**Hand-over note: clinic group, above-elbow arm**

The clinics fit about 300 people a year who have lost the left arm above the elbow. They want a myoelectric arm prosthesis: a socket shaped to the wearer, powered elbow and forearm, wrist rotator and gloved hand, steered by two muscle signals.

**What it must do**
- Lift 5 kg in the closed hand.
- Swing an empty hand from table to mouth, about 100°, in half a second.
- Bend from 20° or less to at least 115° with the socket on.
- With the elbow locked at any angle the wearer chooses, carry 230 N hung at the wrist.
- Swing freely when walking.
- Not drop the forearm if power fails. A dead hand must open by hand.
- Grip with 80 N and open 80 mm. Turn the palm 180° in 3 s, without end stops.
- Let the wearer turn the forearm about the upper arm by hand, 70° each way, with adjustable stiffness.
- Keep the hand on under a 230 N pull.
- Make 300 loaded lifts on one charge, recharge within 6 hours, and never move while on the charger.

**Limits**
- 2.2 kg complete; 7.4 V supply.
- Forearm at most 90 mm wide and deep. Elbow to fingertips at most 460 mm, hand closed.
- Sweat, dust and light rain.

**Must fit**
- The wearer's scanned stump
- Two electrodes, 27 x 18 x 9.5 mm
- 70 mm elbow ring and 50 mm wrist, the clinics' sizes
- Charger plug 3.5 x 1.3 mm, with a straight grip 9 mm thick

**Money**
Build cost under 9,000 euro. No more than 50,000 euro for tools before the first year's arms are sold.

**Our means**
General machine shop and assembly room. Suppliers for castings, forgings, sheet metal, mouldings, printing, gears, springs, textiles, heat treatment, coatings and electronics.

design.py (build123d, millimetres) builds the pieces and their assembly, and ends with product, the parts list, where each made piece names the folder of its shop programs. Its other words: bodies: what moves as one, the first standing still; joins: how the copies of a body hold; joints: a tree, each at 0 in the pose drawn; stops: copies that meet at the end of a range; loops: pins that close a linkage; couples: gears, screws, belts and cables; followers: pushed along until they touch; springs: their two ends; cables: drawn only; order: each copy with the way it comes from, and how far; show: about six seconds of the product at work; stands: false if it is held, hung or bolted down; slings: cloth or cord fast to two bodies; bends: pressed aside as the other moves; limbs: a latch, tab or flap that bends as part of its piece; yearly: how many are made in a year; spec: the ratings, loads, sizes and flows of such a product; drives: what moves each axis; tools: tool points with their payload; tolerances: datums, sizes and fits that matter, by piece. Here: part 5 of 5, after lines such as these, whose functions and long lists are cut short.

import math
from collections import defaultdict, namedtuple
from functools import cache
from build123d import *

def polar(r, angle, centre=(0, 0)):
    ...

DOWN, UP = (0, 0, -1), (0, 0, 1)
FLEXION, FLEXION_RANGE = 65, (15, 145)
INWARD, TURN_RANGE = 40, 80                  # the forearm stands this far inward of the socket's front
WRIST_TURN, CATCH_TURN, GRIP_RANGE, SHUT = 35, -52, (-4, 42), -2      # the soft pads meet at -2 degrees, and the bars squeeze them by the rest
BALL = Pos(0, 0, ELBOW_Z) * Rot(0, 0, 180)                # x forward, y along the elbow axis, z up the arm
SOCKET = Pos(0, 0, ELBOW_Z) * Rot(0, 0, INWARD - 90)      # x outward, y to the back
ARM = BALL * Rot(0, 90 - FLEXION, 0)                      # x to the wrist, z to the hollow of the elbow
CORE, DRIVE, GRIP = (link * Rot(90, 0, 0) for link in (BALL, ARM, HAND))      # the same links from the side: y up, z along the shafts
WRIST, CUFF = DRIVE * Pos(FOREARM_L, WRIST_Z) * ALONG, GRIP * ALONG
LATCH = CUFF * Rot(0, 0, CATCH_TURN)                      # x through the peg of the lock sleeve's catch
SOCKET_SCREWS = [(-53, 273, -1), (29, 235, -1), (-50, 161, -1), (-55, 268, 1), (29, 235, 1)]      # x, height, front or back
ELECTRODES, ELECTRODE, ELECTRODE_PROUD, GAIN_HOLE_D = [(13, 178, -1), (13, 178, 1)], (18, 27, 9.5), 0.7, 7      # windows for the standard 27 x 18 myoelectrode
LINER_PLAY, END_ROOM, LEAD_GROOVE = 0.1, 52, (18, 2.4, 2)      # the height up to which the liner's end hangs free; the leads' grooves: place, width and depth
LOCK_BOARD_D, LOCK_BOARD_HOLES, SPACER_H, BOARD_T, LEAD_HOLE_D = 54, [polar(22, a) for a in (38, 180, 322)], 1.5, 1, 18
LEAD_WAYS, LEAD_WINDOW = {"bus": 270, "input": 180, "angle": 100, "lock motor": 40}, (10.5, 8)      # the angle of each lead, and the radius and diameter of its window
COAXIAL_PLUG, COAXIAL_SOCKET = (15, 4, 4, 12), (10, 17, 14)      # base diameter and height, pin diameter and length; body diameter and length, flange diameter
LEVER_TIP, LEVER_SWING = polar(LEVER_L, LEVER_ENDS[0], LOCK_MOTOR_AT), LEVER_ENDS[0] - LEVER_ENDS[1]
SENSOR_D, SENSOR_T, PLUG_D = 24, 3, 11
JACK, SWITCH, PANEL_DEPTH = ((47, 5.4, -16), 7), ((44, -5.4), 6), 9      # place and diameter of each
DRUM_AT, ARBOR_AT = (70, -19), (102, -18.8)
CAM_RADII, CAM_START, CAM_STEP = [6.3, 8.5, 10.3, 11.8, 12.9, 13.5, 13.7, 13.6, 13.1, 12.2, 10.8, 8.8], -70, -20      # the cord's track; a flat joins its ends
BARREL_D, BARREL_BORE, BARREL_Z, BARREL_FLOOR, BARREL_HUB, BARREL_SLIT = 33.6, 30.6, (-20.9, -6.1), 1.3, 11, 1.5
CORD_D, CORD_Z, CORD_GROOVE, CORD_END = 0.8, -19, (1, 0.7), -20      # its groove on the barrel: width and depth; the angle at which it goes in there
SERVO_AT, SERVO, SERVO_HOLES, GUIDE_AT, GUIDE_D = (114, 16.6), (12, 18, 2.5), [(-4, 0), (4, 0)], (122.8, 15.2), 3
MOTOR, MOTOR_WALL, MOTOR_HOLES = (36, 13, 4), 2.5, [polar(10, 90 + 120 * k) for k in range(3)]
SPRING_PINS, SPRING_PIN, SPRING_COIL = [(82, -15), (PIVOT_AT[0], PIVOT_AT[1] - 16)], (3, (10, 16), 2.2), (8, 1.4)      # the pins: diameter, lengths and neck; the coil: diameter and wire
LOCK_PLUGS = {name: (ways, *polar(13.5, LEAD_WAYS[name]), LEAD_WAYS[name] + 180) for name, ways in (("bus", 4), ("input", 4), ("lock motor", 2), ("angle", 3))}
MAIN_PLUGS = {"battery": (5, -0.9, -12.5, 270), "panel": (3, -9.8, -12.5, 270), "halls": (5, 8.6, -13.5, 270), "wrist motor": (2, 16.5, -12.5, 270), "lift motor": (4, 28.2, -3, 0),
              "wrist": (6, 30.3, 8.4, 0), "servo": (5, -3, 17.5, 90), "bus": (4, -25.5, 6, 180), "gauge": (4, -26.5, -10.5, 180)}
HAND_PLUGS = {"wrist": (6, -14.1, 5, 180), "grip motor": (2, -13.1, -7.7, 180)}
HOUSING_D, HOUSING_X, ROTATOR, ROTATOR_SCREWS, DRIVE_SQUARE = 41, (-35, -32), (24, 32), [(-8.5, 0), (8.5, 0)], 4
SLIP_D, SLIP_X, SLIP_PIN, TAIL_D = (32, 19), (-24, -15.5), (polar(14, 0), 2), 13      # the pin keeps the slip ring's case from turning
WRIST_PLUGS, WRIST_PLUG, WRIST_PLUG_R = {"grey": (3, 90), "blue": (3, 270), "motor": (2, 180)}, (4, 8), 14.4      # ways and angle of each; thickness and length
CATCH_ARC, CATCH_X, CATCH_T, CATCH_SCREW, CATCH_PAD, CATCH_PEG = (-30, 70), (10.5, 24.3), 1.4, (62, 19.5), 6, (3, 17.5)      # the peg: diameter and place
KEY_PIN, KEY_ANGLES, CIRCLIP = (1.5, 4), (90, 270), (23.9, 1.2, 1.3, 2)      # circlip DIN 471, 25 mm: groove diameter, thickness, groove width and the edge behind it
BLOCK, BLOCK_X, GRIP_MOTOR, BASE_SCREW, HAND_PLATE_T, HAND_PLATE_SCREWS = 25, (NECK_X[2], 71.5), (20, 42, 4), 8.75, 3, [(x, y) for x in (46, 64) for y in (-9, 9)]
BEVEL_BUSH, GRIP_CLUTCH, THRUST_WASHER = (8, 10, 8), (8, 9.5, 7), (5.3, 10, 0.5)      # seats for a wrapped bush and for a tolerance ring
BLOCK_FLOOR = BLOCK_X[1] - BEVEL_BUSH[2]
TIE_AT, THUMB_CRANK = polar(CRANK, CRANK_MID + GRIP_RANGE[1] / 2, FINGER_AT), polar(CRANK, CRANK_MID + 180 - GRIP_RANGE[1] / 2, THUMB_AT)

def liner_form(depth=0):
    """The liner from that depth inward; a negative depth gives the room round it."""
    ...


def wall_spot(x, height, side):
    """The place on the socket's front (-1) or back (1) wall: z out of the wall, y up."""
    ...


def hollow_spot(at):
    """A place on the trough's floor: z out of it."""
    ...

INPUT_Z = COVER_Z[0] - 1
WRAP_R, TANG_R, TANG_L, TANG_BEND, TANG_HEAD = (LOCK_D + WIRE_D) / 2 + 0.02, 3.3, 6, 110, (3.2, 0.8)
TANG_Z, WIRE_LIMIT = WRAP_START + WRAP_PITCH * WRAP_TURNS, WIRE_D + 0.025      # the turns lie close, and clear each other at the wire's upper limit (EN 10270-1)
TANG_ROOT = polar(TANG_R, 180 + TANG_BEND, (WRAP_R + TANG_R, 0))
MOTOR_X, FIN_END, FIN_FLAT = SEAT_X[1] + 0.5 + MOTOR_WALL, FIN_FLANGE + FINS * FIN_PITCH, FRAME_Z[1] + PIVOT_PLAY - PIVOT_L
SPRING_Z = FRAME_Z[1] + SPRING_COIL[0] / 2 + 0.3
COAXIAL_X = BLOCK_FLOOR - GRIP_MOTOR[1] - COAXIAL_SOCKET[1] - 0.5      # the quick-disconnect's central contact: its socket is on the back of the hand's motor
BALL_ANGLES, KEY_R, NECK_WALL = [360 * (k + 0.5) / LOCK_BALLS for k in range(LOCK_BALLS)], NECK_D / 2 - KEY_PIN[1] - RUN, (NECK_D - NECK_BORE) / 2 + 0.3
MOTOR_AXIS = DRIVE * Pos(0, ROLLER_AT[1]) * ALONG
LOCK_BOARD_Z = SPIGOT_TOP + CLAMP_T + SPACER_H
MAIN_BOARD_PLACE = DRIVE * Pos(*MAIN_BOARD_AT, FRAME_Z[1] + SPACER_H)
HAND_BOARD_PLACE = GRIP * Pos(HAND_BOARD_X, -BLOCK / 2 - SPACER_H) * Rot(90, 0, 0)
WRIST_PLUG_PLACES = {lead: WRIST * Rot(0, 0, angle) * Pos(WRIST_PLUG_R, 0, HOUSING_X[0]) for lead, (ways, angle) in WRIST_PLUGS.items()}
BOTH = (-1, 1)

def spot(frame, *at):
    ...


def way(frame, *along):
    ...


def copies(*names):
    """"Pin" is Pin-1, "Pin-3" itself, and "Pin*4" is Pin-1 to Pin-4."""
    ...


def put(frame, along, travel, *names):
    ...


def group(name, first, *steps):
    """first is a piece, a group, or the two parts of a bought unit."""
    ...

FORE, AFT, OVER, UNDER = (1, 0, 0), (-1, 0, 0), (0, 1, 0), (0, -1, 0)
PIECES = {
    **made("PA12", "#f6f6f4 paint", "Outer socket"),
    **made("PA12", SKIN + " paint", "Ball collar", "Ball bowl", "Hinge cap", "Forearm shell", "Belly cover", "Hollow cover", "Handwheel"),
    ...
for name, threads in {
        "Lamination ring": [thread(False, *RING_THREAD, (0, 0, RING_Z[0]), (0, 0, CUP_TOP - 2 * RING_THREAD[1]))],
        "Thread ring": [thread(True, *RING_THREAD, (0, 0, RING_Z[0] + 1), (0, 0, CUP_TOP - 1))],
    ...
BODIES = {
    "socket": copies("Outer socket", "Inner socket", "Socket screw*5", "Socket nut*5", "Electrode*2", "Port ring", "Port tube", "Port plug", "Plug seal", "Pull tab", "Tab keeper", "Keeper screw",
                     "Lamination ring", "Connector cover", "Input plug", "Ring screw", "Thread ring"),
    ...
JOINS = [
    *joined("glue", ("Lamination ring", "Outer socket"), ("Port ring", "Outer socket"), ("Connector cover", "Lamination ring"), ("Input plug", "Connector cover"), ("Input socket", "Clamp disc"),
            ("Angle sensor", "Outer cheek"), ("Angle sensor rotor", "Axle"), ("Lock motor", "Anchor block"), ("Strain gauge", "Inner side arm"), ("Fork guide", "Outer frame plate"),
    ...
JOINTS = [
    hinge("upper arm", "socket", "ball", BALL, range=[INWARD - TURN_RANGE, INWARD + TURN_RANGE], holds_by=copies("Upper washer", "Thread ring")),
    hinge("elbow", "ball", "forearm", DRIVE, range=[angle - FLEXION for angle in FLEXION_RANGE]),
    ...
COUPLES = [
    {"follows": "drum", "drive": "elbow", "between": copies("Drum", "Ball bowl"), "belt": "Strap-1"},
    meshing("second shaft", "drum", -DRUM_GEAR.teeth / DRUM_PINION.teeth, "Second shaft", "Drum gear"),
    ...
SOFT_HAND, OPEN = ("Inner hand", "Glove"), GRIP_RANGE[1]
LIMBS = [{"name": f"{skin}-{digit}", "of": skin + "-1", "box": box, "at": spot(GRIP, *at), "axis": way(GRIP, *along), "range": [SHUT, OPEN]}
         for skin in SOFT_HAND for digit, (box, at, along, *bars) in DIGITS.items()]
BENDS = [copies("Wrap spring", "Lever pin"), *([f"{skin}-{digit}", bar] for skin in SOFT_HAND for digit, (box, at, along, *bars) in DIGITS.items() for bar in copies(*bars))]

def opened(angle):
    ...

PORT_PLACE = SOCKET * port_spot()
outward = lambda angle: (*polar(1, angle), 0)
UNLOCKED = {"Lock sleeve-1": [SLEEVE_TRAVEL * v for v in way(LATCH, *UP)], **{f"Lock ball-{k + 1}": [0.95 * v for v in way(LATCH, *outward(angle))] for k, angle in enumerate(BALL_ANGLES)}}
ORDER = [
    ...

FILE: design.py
    group("ball", "Axle", put(CORE, UP, 55, "@lock"), put(CORE, DOWN, 25, "@Outer cheek"), put(CORE, UP, 25, "@Inner cheek"), put(CORE, DOWN, 20, "Angle sensor", "Angle sensor rotor"),
          put(BALL, UP, 20, "@top plate"), put(BALL, DOWN, 50, "@actuator"), put(BALL, FORE, 12, "Friction wedge"), put(BALL, UP, 30, "Ball collar"), put(BALL, FORE, 25, "Friction screw"),
          *(put(BALL, UP, 20, name) for name in ("Friction pad", "Lower washer", "Thread ring", "Upper washer", "Spring shim", "Wave spring", "@clamp disc")),
          put(BALL, UP, 25, "Cheek screw*4", "Anchor screw*2"), put(BALL, UP, 10, "Lock board spacer*3"), put(BALL, UP, 10, "Lock board"), put(BALL, UP, 12, "Lock board screw*3"),
          put(BALL, DOWN, 35, "Ball bowl"), put(BALL, DOWN, 20, "Bowl screw*2"), put(BALL, AFT, 10, "Service plug")),
    group("balance", "Barrel", put(DRIVE, UP, 25, "Arbor"), put(DRIVE, UP, 50, "Spiral spring"), put(DRIVE, UP, 40, "Barrel lid"), put(DRIVE, UP, 40, "Worm wheel"),
          put(DRIVE, UP, 25, "Wheel spacer")),
    group("adjuster", "Front bridge", put(DRIVE, UP, 8, "Frame dowel-6"), put(DRIVE, OVER, 20, "Worm"), put(DRIVE, UNDER, 15, "Handwheel"), put(DRIVE, UP, 15, "Handwheel pin")),
    group("idler", "Idler bracket", put(DRIVE, UP, 8, "Frame dowel-4", "Frame dowel-5"), put(DRIVE, FORE, 10, "Buffer"), put(DRIVE, OVER, 15, "Idler"), put(DRIVE, UP, 30, "Idler pin")),
    group("drum", "Drum shaft", put(DRIVE, UP, 45, "Drum"), put(DRIVE, UP, 20, "Drum gear"), put(DRIVE, DOWN, 20, "Cam")),
    group("second shaft", "Second shaft", put(DRIVE, UP, 10, "Second gear")),
    group("first shaft", "First shaft", put(DRIVE, DOWN, 35, "Mid gear")),
    group("roller shaft", "Roller shaft", put(DRIVE, DOWN, 25, "Roller"), put(DRIVE, UP, 25, "Roller pinion")),
    group("shifter", "Ratio servo + Servo spindle", put(DRIVE, DOWN, 30, "Fork")),
    group("inner plate", "Inner frame plate", put(DRIVE, DOWN, 10, "Drum bush-2", "Shaft bush-2"), *(put(DRIVE, DOWN, 10, f"{name}-2", f"{name} ring-2") for name in ("Shaft bearing", "Roller bearing"))),
    group("disc", "Disc", put(MOTOR_AXIS, UP, 12, "Disc bearing", "Disc bearing ring")),
    group("motor", "Finned cover", put(MOTOR_AXIS, UP, 25, "Lift motor", "Lift rotor"), put(MOTOR_AXIS, DOWN, 20, "Lift motor screw*3"), put(MOTOR_AXIS, DOWN, 12, "@disc")),
    group("battery", "Battery cage", put(DRIVE, FORE, 25, "Battery")),
    group("frame", "Outer frame plate", put(DRIVE, UP, 10, "Drum bush-1", "Shaft bush-1"), *(put(DRIVE, UP, 10, f"{name}-1", f"{name} ring-1") for name in ("Shaft bearing", "Roller bearing")),
          put(DRIVE, UP, 20, "@balance"), put(DRIVE, FORE, 30, "@adjuster"), put(DRIVE, DOWN, 12, "Frame dowel-3", "Frame screw-2"),
          put(DRIVE, UP, 50, "@roller shaft"), put(DRIVE, OVER, 20, "@shifter"), put(DRIVE, UP, 50, "@first shaft"), put(DRIVE, UP, 50, "@drum"), put(DRIVE, UP, 50, "@second shaft"),
          put(DRIVE, AFT, 55, "@idler"), put(DRIVE, DOWN, 12, "Frame dowel*2", "Frame screw-1"),
          put(DRIVE, UP, 12, "@inner plate"), put(DRIVE, UP, 55, "Fork guide"), put(DRIVE, UP, 12, "Frame screw-3", "Frame screw-4", "Servo screw*2"),
          put(DRIVE, FORE, 70, "@motor"), put(DRIVE, DOWN, 14, "Pivot screw-1"), put(DRIVE, UP, 14, "Pivot screw-2"), put(DRIVE, UNDER, 15, "Stop screw"),
          put(DRIVE, DOWN, 20, "Short spring pin", "Spring pin"), put(DRIVE, DOWN, 10, "Motor spring"),
          put(DRIVE, FORE, 40, "@battery"), put(DRIVE, DOWN, 14, "Cover screw-1"), put(DRIVE, UP, 14, "Cover screw-2"),
          put(DRIVE, UP, 10, "Main board spacer*5"), put(DRIVE, UP, 10, "Main board"), put(DRIVE, UP, 10, "Main board screw*5"), put(DRIVE, UP, 10, "Arm block-1"), put(DRIVE, DOWN, 10, "Arm block-2")),
    group("inner arm", "Inner side arm", put(DRIVE, DOWN, 10, "Strain gauge"), put(DRIVE, AFT, 35, "Hinge cap-1")),
    group("outer arm", "Outer side arm", put(DRIVE, AFT, 35, "Hinge cap-2")),
    group("hollow", "Hollow cover", put(ARM, UP, 20, "Charging jack"), put(ARM * hollow_spot(SWITCH[0]), UP, 15, "Off switch")),
    group("shell", "Forearm shell", put(DRIVE, UNDER, 20, "Shell insert*2"), put(WRIST, UP, 25, "Wrist ring")),
    # The slip ring's leads are drawn through the coupling and soldered to the coaxial plug before this shuts the bore.
    group("coupling", "Coupling", put(CUFF, UP, 10, "Wrist clutch"), put(CUFF, UP, 10, "Toothed ring"), put(CUFF, DOWN, 36, "Lock ring"), put(CUFF, DOWN, 30, "Wrist bearing", "Wrist bearing ring"),
          put(CUFF, DOWN, 22, "Circlip"), put(CUFF, DOWN, 20, "Slip ring", "Slip ring rotor"), put(CUFF, DOWN, 10, "Tail bearing", "Tail bearing ring"), put(CUFF, UP, 25, "Coaxial plug")),
    group("rotator", "Rotator housing", put(WRIST, DOWN, 15, "Wrist motor", "Wrist motor shaft"), put(WRIST, UP, 37, "Wrist motor screw*2"), put(WRIST, UP, 32, "@coupling"),
          put(WRIST, DOWN, 10, "Wrist plug*2", "Wrist motor plug")),
    group("arm", "@ball", put(DRIVE, UP, 20, "@inner arm"), put(DRIVE, DOWN, 20, "@outer arm"), put(DRIVE, FORE, 60, "@frame"),
          put(DRIVE, UP, 20, "Arm dowel-1", "Arm dowel-2", "Arm screw-1", "Arm screw-2"), put(DRIVE, DOWN, 20, "Arm dowel-3", "Arm dowel-4", "Arm screw-3", "Arm screw-4"),
          {"put": ["Strap-1"], "in_place": "threaded"}, put(DRIVE, DOWN, 45, "Drum pin"), put(CORE, FORE, 10, "Strap clamp"), put(CORE, FORE, 12, "Clamp screw"),
          put(DRIVE, OVER, 50, "@hollow"), put(DRIVE, UNDER, 25, "Hollow screw*2"), put(DRIVE, FORE, 180, "@shell"), put(DRIVE, UNDER, 15, "Shell screw*2"),
          put(DRIVE, UNDER, 25, "Belly cover"), put(DRIVE, UNDER, 15, "Rear belly screw", "Front belly screw"), put(DRIVE, UNDER, 8, "Bumper*2"), put(WRIST, UP, 72, "@rotator")),
    *(group(f"hand plate {k}", f"Hand plate-{k}", put(GRIP, UP, 8, f"Bush-{2 * k - 1}", f"Bush-{2 * k}")) for k in (1, 2)),
    group("grip pinion", "Grip pinion", *(put(GRIP, UP, 15, name) for name in ("Grip clutch", "Bevel wheel", "Thrust washer"))),
    group("thumb", "Thumb", put(GRIP, UP, 10, "Link"), put(GRIP, UP, 12, "Link pin")),

    group("hand", "Drive housing", put(CUFF, UP, 12, "Bevel bush"), put(CUFF, DOWN, 45, "Grip motor", "Grip motor shaft"), put(CUFF, UP, 15, "Grip motor screw*2"), put(CUFF, UP, 15, "Bevel pinion"),
          put(GRIP, DOWN, 10, "@hand plate 1"), put(GRIP, DOWN, 10, "Hand plate screw*4"), put(GRIP, UP, 35, "@grip pinion"), put(GRIP, FORE, 20, "Sector"),
          put(GRIP, OVER, 20, "@thumb"), put(GRIP, FORE, 20, "Finger-1"), put(GRIP, UP, 20, "Finger spacer", "Thumb spacer"), put(GRIP, UP, 10, "@hand plate 2"),
          put(GRIP, UP, 10, *(f"Hand plate screw-{k}" for k in (5, 6, 7, 8))), put(GRIP, UP, 45, "Finger pin"), put(GRIP, DOWN, 12, "Finger-2"), put(GRIP, DOWN, 30, "Finger tie"),
          put(GRIP, UP, 35, "Thumb pin"), put(GRIP, UP, 10, "Finger wire"), put(GRIP, UNDER, 10, "Hand heat pad", "Hand board spacer*2"), put(GRIP, UNDER, 10, "Hand board"), put(GRIP, UNDER, 10, "Hand board screw*2"),
          # Motor and coaxial socket come with finished leads. These are plugged into the hand board and laid along the motor, and the hand plug's slot passes over them.
          put(CUFF, DOWN, 10, "Coaxial socket"), put(CUFF, DOWN, 30, "Hand plug"), put(CUFF, DOWN, 30, "Base screw*4"),
          *(put(LATCH, outward(angle), 6, f"{name}-{k + 1}") for name, angles in (("Key pin", KEY_ANGLES), ("Lock ball", BALL_ANGLES)) for k, angle in enumerate(angles)),
          put(LATCH, DOWN, 25, "Lock sleeve"), put(CUFF, UP, 150, "Inner hand"), put(CUFF, UP, 150, "Glove")),
    group("port plug", "Port plug", put(PORT_PLACE, UP, 10, "Plug seal"), put(PORT_PLACE, UP, 10, "Pull tab"), put(PORT_PLACE, OVER, 20, "Tab keeper"), put(PORT_PLACE, UP, 8, "Keeper screw")),
    group("ring", "Lamination ring", put(SOCKET, UP, 8, "Connector cover"), put(SOCKET, UP, 20, "Input plug")),
    group("socket", "Outer socket", put(SOCKET, DOWN, 25, "@ring"), put(PORT_PLACE, UP, 12, "Port ring"), put(SOCKET, UP, 280, "Inner socket"),
          *(put(SOCKET * wall_spot(*s), DOWN, 15, f"Electrode-{k + 1}") for k, s in enumerate(ELECTRODES)),
          *(put(SOCKET * wall_spot(*s), along, 10, f"{name}-{k + 1}") for k, s in enumerate(SOCKET_SCREWS) for along, name in ((DOWN, "Socket nut"), (UP, "Socket screw"))),
          put(PORT_PLACE, DOWN, 18, "Port tube"), put(PORT_PLACE, UP, 20, "@port plug")),
    {"put": ["@hand"]}, {**put(WRIST, DOWN, 20, "@arm"), "aside": UNLOCKED}, put(LATCH, FORE, 12, "Catch"), put(LATCH, outward(CATCH_SCREW[0]), 8, "Catch screw"),
    put(BALL, UP, 20, "@socket"), put(SOCKET, OVER, 10, "Ring screw"),
]


def cable(d, colour, *legs):
    """Legs are (body, frame, points); the cable runs smoothly through all the points."""
    stations = [(body, (frame * Pos(*at)).position) for body, frame, points in legs for at in points]
    runs = [(b[1] - a[1]).normalized() for a, b in zip(stations, stations[1:])]
    ways = [(a + b).normalized() for a, b in zip(runs[:1] + runs, runs + runs[-1:])]
    return {"d": d, "finish": colour, "through": [[body, [round(v, 2) for v in at], [round(v, 3) for v in along]] for (body, at), along in zip(stations, ways)]}


def from_plug(plug, across=0):
    """Where a lead lies in its plug, and where it has left it."""
    ways, x, y, angle = plug
    return [(*polar(along, angle, polar(across, angle + 90, (x, y))), BOARD_T + 1) for along in (1, 3.5)]


def main_plug(name, across=0):
    return "forearm", MAIN_BOARD_PLACE, from_plug(MAIN_PLUGS[name], across)


def lock_plug(name):
    """A lead from the lock board, down through its hole and the clamp disc's window."""
    down = [(*polar(r, LEAD_WAYS[name]), z) for r, z in ((8.2, 31.2), (7, 29.5), (7.9, 26.5))]
    return ("ball", BALL * Pos(0, 0, LOCK_BOARD_Z), from_plug(LOCK_PLUGS[name])), ("ball", BALL, down)


def hand_plug(name):
    return "hand", HAND_BOARD_PLACE, from_plug(HAND_PLUGS[name])


def electrode_lead(side):
    """Down its groove in the outer socket, and under the liner's end to the input plug."""
    x, groove = LEAD_GROOVE[0], liner_form(-LEAD_GROOVE[2] / 2)
    wall = [tuple(groove.find_intersection_points(Axis((x, 100 * side, z), (0, -side, 0)))[0][0]) for z in (164.5, 150, 125, 100, 80, 66, 58, END_ROOM)]
    return "socket", SOCKET, [*wall, (15, 17 * side, 44.5), (8, 9 * side, 40.8), (5, 4.5 * side, 39.8), (3.5, 2.5 * side, INPUT_Z + COAXIAL_PLUG[1])]


def coil(r, start, end):
    """Points round z, from and to (angle, z)."""
    steps = round(abs(end[0] - start[0]) / 40)
    return [(*polar(r, start[0] + (end[0] - start[0]) * k / steps), start[1] + (end[1] - start[1]) * k / steps) for k in range(steps + 1)]


def wrist_lead(lead, r, start, end):
    """A spare turn of 100 mm and more round the wrist motor: with it the plug is put in outside the forearm, before the rotator goes in."""
    plug = [(*polar(radius, WRIST_PLUGS[lead][1] + turn), HOUSING_X[0] - WRIST_PLUG[1] - back) for radius, turn, back in (((r + 2 * WRIST_PLUG_R) / 3, 10, 5), (WRIST_PLUG_R, 0, 0))]
    return "forearm", WRIST, coil(r, start, (end, HOUSING_X[0] - WRIST_PLUG[1] - 9)) + plug


SWITCH_WAY = [(89, -25, 28.5), (83, -26, 28.4), (66, -24.6, 28.3), (57, -23, 27), (52.5, -23, 22.5), (51.6, -23.5, 15), (51.4, -24.3, 9.5), (49.2, -22.1, 6)]
# Supply: the battery gives 7.4 V, 4 A through two contacts a pole, the main board's fuse, its shunt and the transistor that the off switch works.
# The processors measure that current and keep it under 4 A: the lift comes first, and wrist and grip wait while it takes more than 2.5 A.
# A medical 9 V adapter feeds the jack; the main board's BQ24005 charges with 0.5 A in under 5 hours, watches the pack's thermistor, and the arm is switched off meanwhile.
# Each board makes its own 3.3 V, 0.1 A, and the lock board 5 V, 20 mA for the electrodes.
# The off switch cuts all drives; the wrap spring then pushes its lever back and holds the forearm against sinking, and the back-drive locks hold wrist and grip.
#   lift motor, 3.1 A (3.5 A for half a second), with its thermistor: MP6536 on the main board, lift lead on a 5.5 A plug; its Hall sensors: main board, hall lead
#   ratio servo, limited to 0.4 A, with its encoder: DRV8833 on the main board, servo lead; wrist motor, limited to 1 A: the same DRV8833, red lead
#   strain gauge: INA333 on the main board, gauge lead; jack and off switch: panel leads, which share their ground
#   lock motor, 0.2 A: DRV8837 on the lock board, lock lead; angle sensor, and both electrodes by the input plug: inputs of the lock board, which the bus lead feeds
#   grip motor, limited to 2 A: its lead ends in a keyed 2-way 5.5 A plug on the hand board, whose DRV8874 a pad cools on the drive housing; the grey and the blue lead feed it through slip ring and coaxial plug
# No plug of the main board fits another's socket: each has its own series or number of ways.
CABLES = [
    *(cable(1.2, "grey rubber", electrode_lead(side)) for side in BOTH),
    cable(1.2, "grey rubber", *lock_plug("input"), ("ball", BALL, [(-10.4, 0, 22.8), (-10, 0, 19.6), (-COAXIAL_SOCKET[2] / 2, 0, 18.5)])),
    # the bus lead is laid in, plugs and all: through the inner cheek's notch, a turn and a half round the axle inside the hinge cap, and out of its slot
    cable(1.2, "black rubber", *lock_plug("bus"), ("ball", BALL, [(0, -11, 22), (0, -14.6, 16.4), (0, -19, 13.4)]), ("ball", CORE, [(1.5, 11.8, 22.6), *coil(10, (50, 24.3), (-150, 27))]),
          ("forearm", DRIVE, [*coil(10, (-165, 27.5), (-325, 30.2)), (8.6, 0, 31), (8, -5.2, 31.4), (9.9, -9.7, 31.8), (14, -11.5, 32.4), (20, -10, 32.8), (28, -7, 32.8), (42, -3.2, 33), (58, 0, 31), (68, 1, 29)]),
          ("forearm", MAIN_BOARD_PLACE, from_plug(MAIN_PLUGS["bus"])[::-1])),
    cable(1, "black rubber", *lock_plug("lock motor"), ("ball", BALL, [(8.5, 7.3, 21), (11.3, 9.6, 16.5), (14.5, 13.5, 11.5), (16.5, 16.5, 6), (20.5, 18, 0), (22, 15.5, -3.6), (22, 10.8, -3.9)])),
    cable(1, "black rubber", *lock_plug("angle"), ("ball", BALL, [(-1.3, 11, 22), (-0.5, 14.6, 16.3), (0, 19, 13.6), (0, 22.4, 13.8), (0, 23.6, SENSOR_D / 2)])),
    cable(1, "white rubber", main_plug("gauge"), ("forearm", DRIVE, [(64, -16.5, 29), (48, -19, 31), (38, -16.5, 33.3), (33.5, -12, 34.3), (32, -8, 34.4)])),
    cable(1.2, "red rubber", main_plug("panel", 1.2), ("forearm", DRIVE, [(90.5, -25.5, 28.3), (84, -27.6, 28), (66, -27, 28), (58, -25.5, 27), (53.5, -25, 23), (52, -25, 14), (52.2, -25.2, 6), (51.2, -24.6, 0.5), (49.2, -23.6, -2.7)])),
    *(cable(0.8, colour, main_plug("panel", -0.6 - k), ("forearm", DRIVE, [(x, y + k, z) for x, y, z in SWITCH_WAY])) for k, colour in ((0, "black rubber"), (1, "white rubber"))),
    cable(1.8, "red rubber", main_plug("battery"), ("forearm", DRIVE, [(104, -26.5, 28.3), (111, -29, 27.6), (124, -27.6, 27), (140, -18.6, 27.4), (151, -14.2, 25.6), (157, -12.5, 23), (159, -12, 20)])),
    cable(2.2, "blue rubber", main_plug("lift motor"), ("forearm", DRIVE, [(139, -10, 28), (147, -9.5, 25.3), (152.3, -9, 19), (153.8, -8.2, 12), (153.3, -7.2, 7.8), (MOTOR_X + MOTOR[1], -6.5, 5.8)])),
    cable(1.2, "grey rubber", main_plug("halls"), ("forearm", DRIVE, [(112, -24.8, 28.5), (118, -26.2, 28.2), (127, -23.2, 26.3), (135, -22, 25.8), (143, -14.5, 24.5), (151.5, -12, 18), (154, -11, 9), (153.5, -10, 3), (MOTOR_X + MOTOR[1], -9, 1)])),
    cable(1, "grey rubber", main_plug("servo"), ("forearm", DRIVE, [(99, 18, 28.5), (100, 21, 24), (102, 19.5, 18.5), (SERVO_AT[0] - SERVO[0] / 2, SERVO_AT[1], 16.5)])),
    # the wrist's leads run under the inner plate's nose and through the bulkhead's notch
    cable(1.2, "red rubber", main_plug("wrist motor"), ("forearm", DRIVE, [(120.3, -24.2, 29.3), (126.5, -23.8, 29.7), (140, -16.5, 29.2), (152, -11.8, 27.8), (164, -12.4, 24), (175.5, -12.4, 21.4), (181, -12, 16.5), (185, -9.8, 11.5)]),
          wrist_lead("motor", 15, (570, -58), 215)),
    cable(1.2, "grey rubber", main_plug("wrist", 1.2), ("forearm", DRIVE, [(140, 3, 29), (150, -2.5, 28.4), (160, -7.4, 26.4), (175.5, -8.6, 21.8), (181, -9, 18), (185, -7.8, 15.4)]), wrist_lead("grey", 17, (560, -58), 125)),
    cable(1.2, "blue rubber", main_plug("wrist", -1.2), ("forearm", DRIVE, [(140, 0.5, 29), (150, -5.2, 28.4), (160, -9.4, 26), (175.5, -10.4, 23), (181, -10.6, 20.6), (185.3, -8.8, 18.4)]), wrist_lead("blue", 19, (560, -58), 305)),
    *(cable(1.2, lead + " rubber", ("forearm", WRIST_PLUG_PLACES[lead], [(0, 0, 0), (0, 0, SLIP_X[0] - HOUSING_X[0])])) for lead in ("grey", "blue")),
    cable(1, "red rubber", ("forearm", WRIST, [(x, y, HOUSING_X[0] - back) for x, y, back in ((-WRIST_PLUG_R, 2.8, 2), (-13.2, 5.4, 5), (-11.6, 6, 12), (-11.6, 6, 25), (-10.6, 5.6, ROTATOR[1] - 3))])),
    cable(1.4, "black rubber", ("hand", CUFF, [(0, -7.9, SLIP_X[1]), (0, -7.9, -12), *coil(7, (-60, -9), (220, -4)), (0, -4, -2), (1, -3, COAXIAL_X - COAXIAL_PLUG[1])])),
    cable(1.2, "black rubber", hand_plug("wrist"), ("hand", CUFF, [(-2.8, -14.9, 38), (-0.7, -13.3, 33.5), (-0.7, -13.3, 31), (-0.7, -13.1, 27.5), (-0.7, -12.4, 23.5), (-0.7, -10.2, 20.8), (-0.7, -COAXIAL_SOCKET[2] / 2, 20.5)])),
    cable(1, "red rubber", hand_plug("grip motor"), ("hand", CUFF, [(4.2, -14.9, 38), (0.7, -13.3, 33.5), (0.7, -13.3, 31), (0.7, -13.1, 27.5), (0.7, -12.4, 23.5), (0.7, -10.1, 20.9), (2.9, -7.8, 20.5), (6, -6, BLOCK_FLOOR - GRIP_MOTOR[1])])),
    # the balance's cord, of Dyneema, from its knot in the cam to the barrel; it pulls 105 N at most
    cable(CORD_D, "white fabric", ("drum", DRIVE * Pos(*DRUM_AT), [(*polar(CAM_RADII[k] + (CORD_D / 2 + 0.15) * (k < 10), CAM_START + CAM_STEP * k), CORD_Z) for k in range(10, 1, -1)]),
          ("barrel", DRIVE * Pos(*ARBOR_AT), [(*polar(BARREL_D / 2 - CORD_GROOVE[1] + CORD_D / 2 + 0.1, a), CORD_Z) for a in range(260, 361 + CORD_END, 20)])),
    # the release cord, from behind the tang's head out through the collar, with its end tucked into the elbow's hollow
    cable(1.5, "white fabric", ("ball", CORE, [(*polar(TANG_L - 2, TANG_BEND - 90, TANG_ROOT), TANG_Z), (23.6, 4, 12.5), (25.6, 9, 11), (29.5, 12.7, 10.5), (34, 13, 10.8), (39.5, 11, 12.5), (41, 4, 15), (38, -3, 17)])),
]

HELD_AT = (128, 28, 0)      # the middle of a handle that lies in the closed hand
product = {
    "name": "Myoelectric above-elbow prosthesis",
    "yearly": 300,
    "pieces": PIECES,
    "bodies": BODIES,
    "joins": JOINS,
    "joints": JOINTS,
    "stops": [*({"joint": "upper arm", "at": INWARD + side * TURN_RANGE, "between": copies("Stop pin", "Thread ring")} for side in BOTH),
              {"joint": "elbow", "at": FLEXION_RANGE[0] - FLEXION, "between": copies("Drum", "Buffer")},
              *({"joint": "lock release", "at": end, "between": copies("Release lever", f"Lever stop-{k + 1}")} for k, end in enumerate((0, LEVER_SWING))),
              *({"joint": "grip", "at": end, "between": copies("Finger tie", "Hand plate")} for end in GRIP_RANGE)],
    "loops": [{"between": ["link", "thumb"], "at": spot(GRIP, *THUMB_CRANK), "axis": way(GRIP, *UP)}],
    "couples": COUPLES,
    "followers": [{"joint": "motor", "between": copies("Disc", "Roller"), "toward": -1}],
    "springs": [{"copy": "Motor spring-1", "from": ["forearm", spot(DRIVE, *SPRING_PINS[0], -SPRING_Z)], "to": ["motor", spot(DRIVE, *SPRING_PINS[1], -SPRING_Z)]}],
    "limbs": LIMBS,
    "slings": [["Strap-1", "ball", "drum"]],
    "bends": BENDS,
    "drives": [{"joint": "elbow", "by": copies("Lift motor", "Lift rotor"), "rated": 22, "peak": 24, "speed": 268, "brake": True},
               {"joint": "wrist", "by": copies("Wrist motor", "Wrist motor shaft"), "rated": 1.5, "peak": 2, "speed": 81, "brake": True},
               {"joint": "grip", "by": copies("Grip motor", "Grip motor shaft"), "rated": 13, "peak": 14, "speed": 125, "brake": True},      # 100 N at the tips in the slow gear, 290 mm/s in the fast one
               {"joint": "ratio", "by": copies("Ratio servo", "Servo spindle"), "rated": 120, "peak": 160, "speed": 5},
               {"joint": "lock release", "by": copies("Lock motor", "Lock motor shaft"), "rated": 0.06, "peak": 0.12, "speed": 900}],
    "tools": [{"on": "Hand plate-1", "at": spot(GRIP, *HELD_AT), "payload_kg": 5}],
    # Side arms, arm blocks, frame plates and idler bracket are finished apart and interchange. Each piece holds the pitch of a pair of dowels to +-0.05, and the slots take +-0.15.
    # The round holes are H7, and the slots' widths +-0.02.
    "tolerances": {"Drive housing": {"general": "ISO 2768-mK", "datums": [[0, BEVEL_BUSH[1] / 2 + 1, BLOCK_FLOOR], [0, GRIP_MOTOR[0] / 2, BLOCK_FLOOR - 10]],
                                     "features": [{"at": [0, 0, BLOCK_FLOOR - 10], "size": "H7"}, {"at": [0, 0, BLOCK_FLOOR + 4], "size": "H7", "position": 0.02}]}},
    "cables": CABLES,
    "order": ORDER,
    "show": [{"move": {"elbow": -40, "upper arm": 30, "wrist": -60, **opened(OPEN)}, "seconds": 1.5}, {"move": {**opened(8), "ratio": 5}, "seconds": 0.7},
             {"move": {"elbow": 48, "upper arm": -20, "wrist": 90}, "seconds": 1.8}, {"move": {"elbow": 0, "upper arm": 0, "wrist": 0, "ratio": 0}, "seconds": 1.5},
             {"move": opened(OPEN), "seconds": 0.6}, {"move": opened(SHUT), "seconds": 0.6}],
    "stands": False,
    "spec": {"grams": 2200, "volts": 7.4},
}
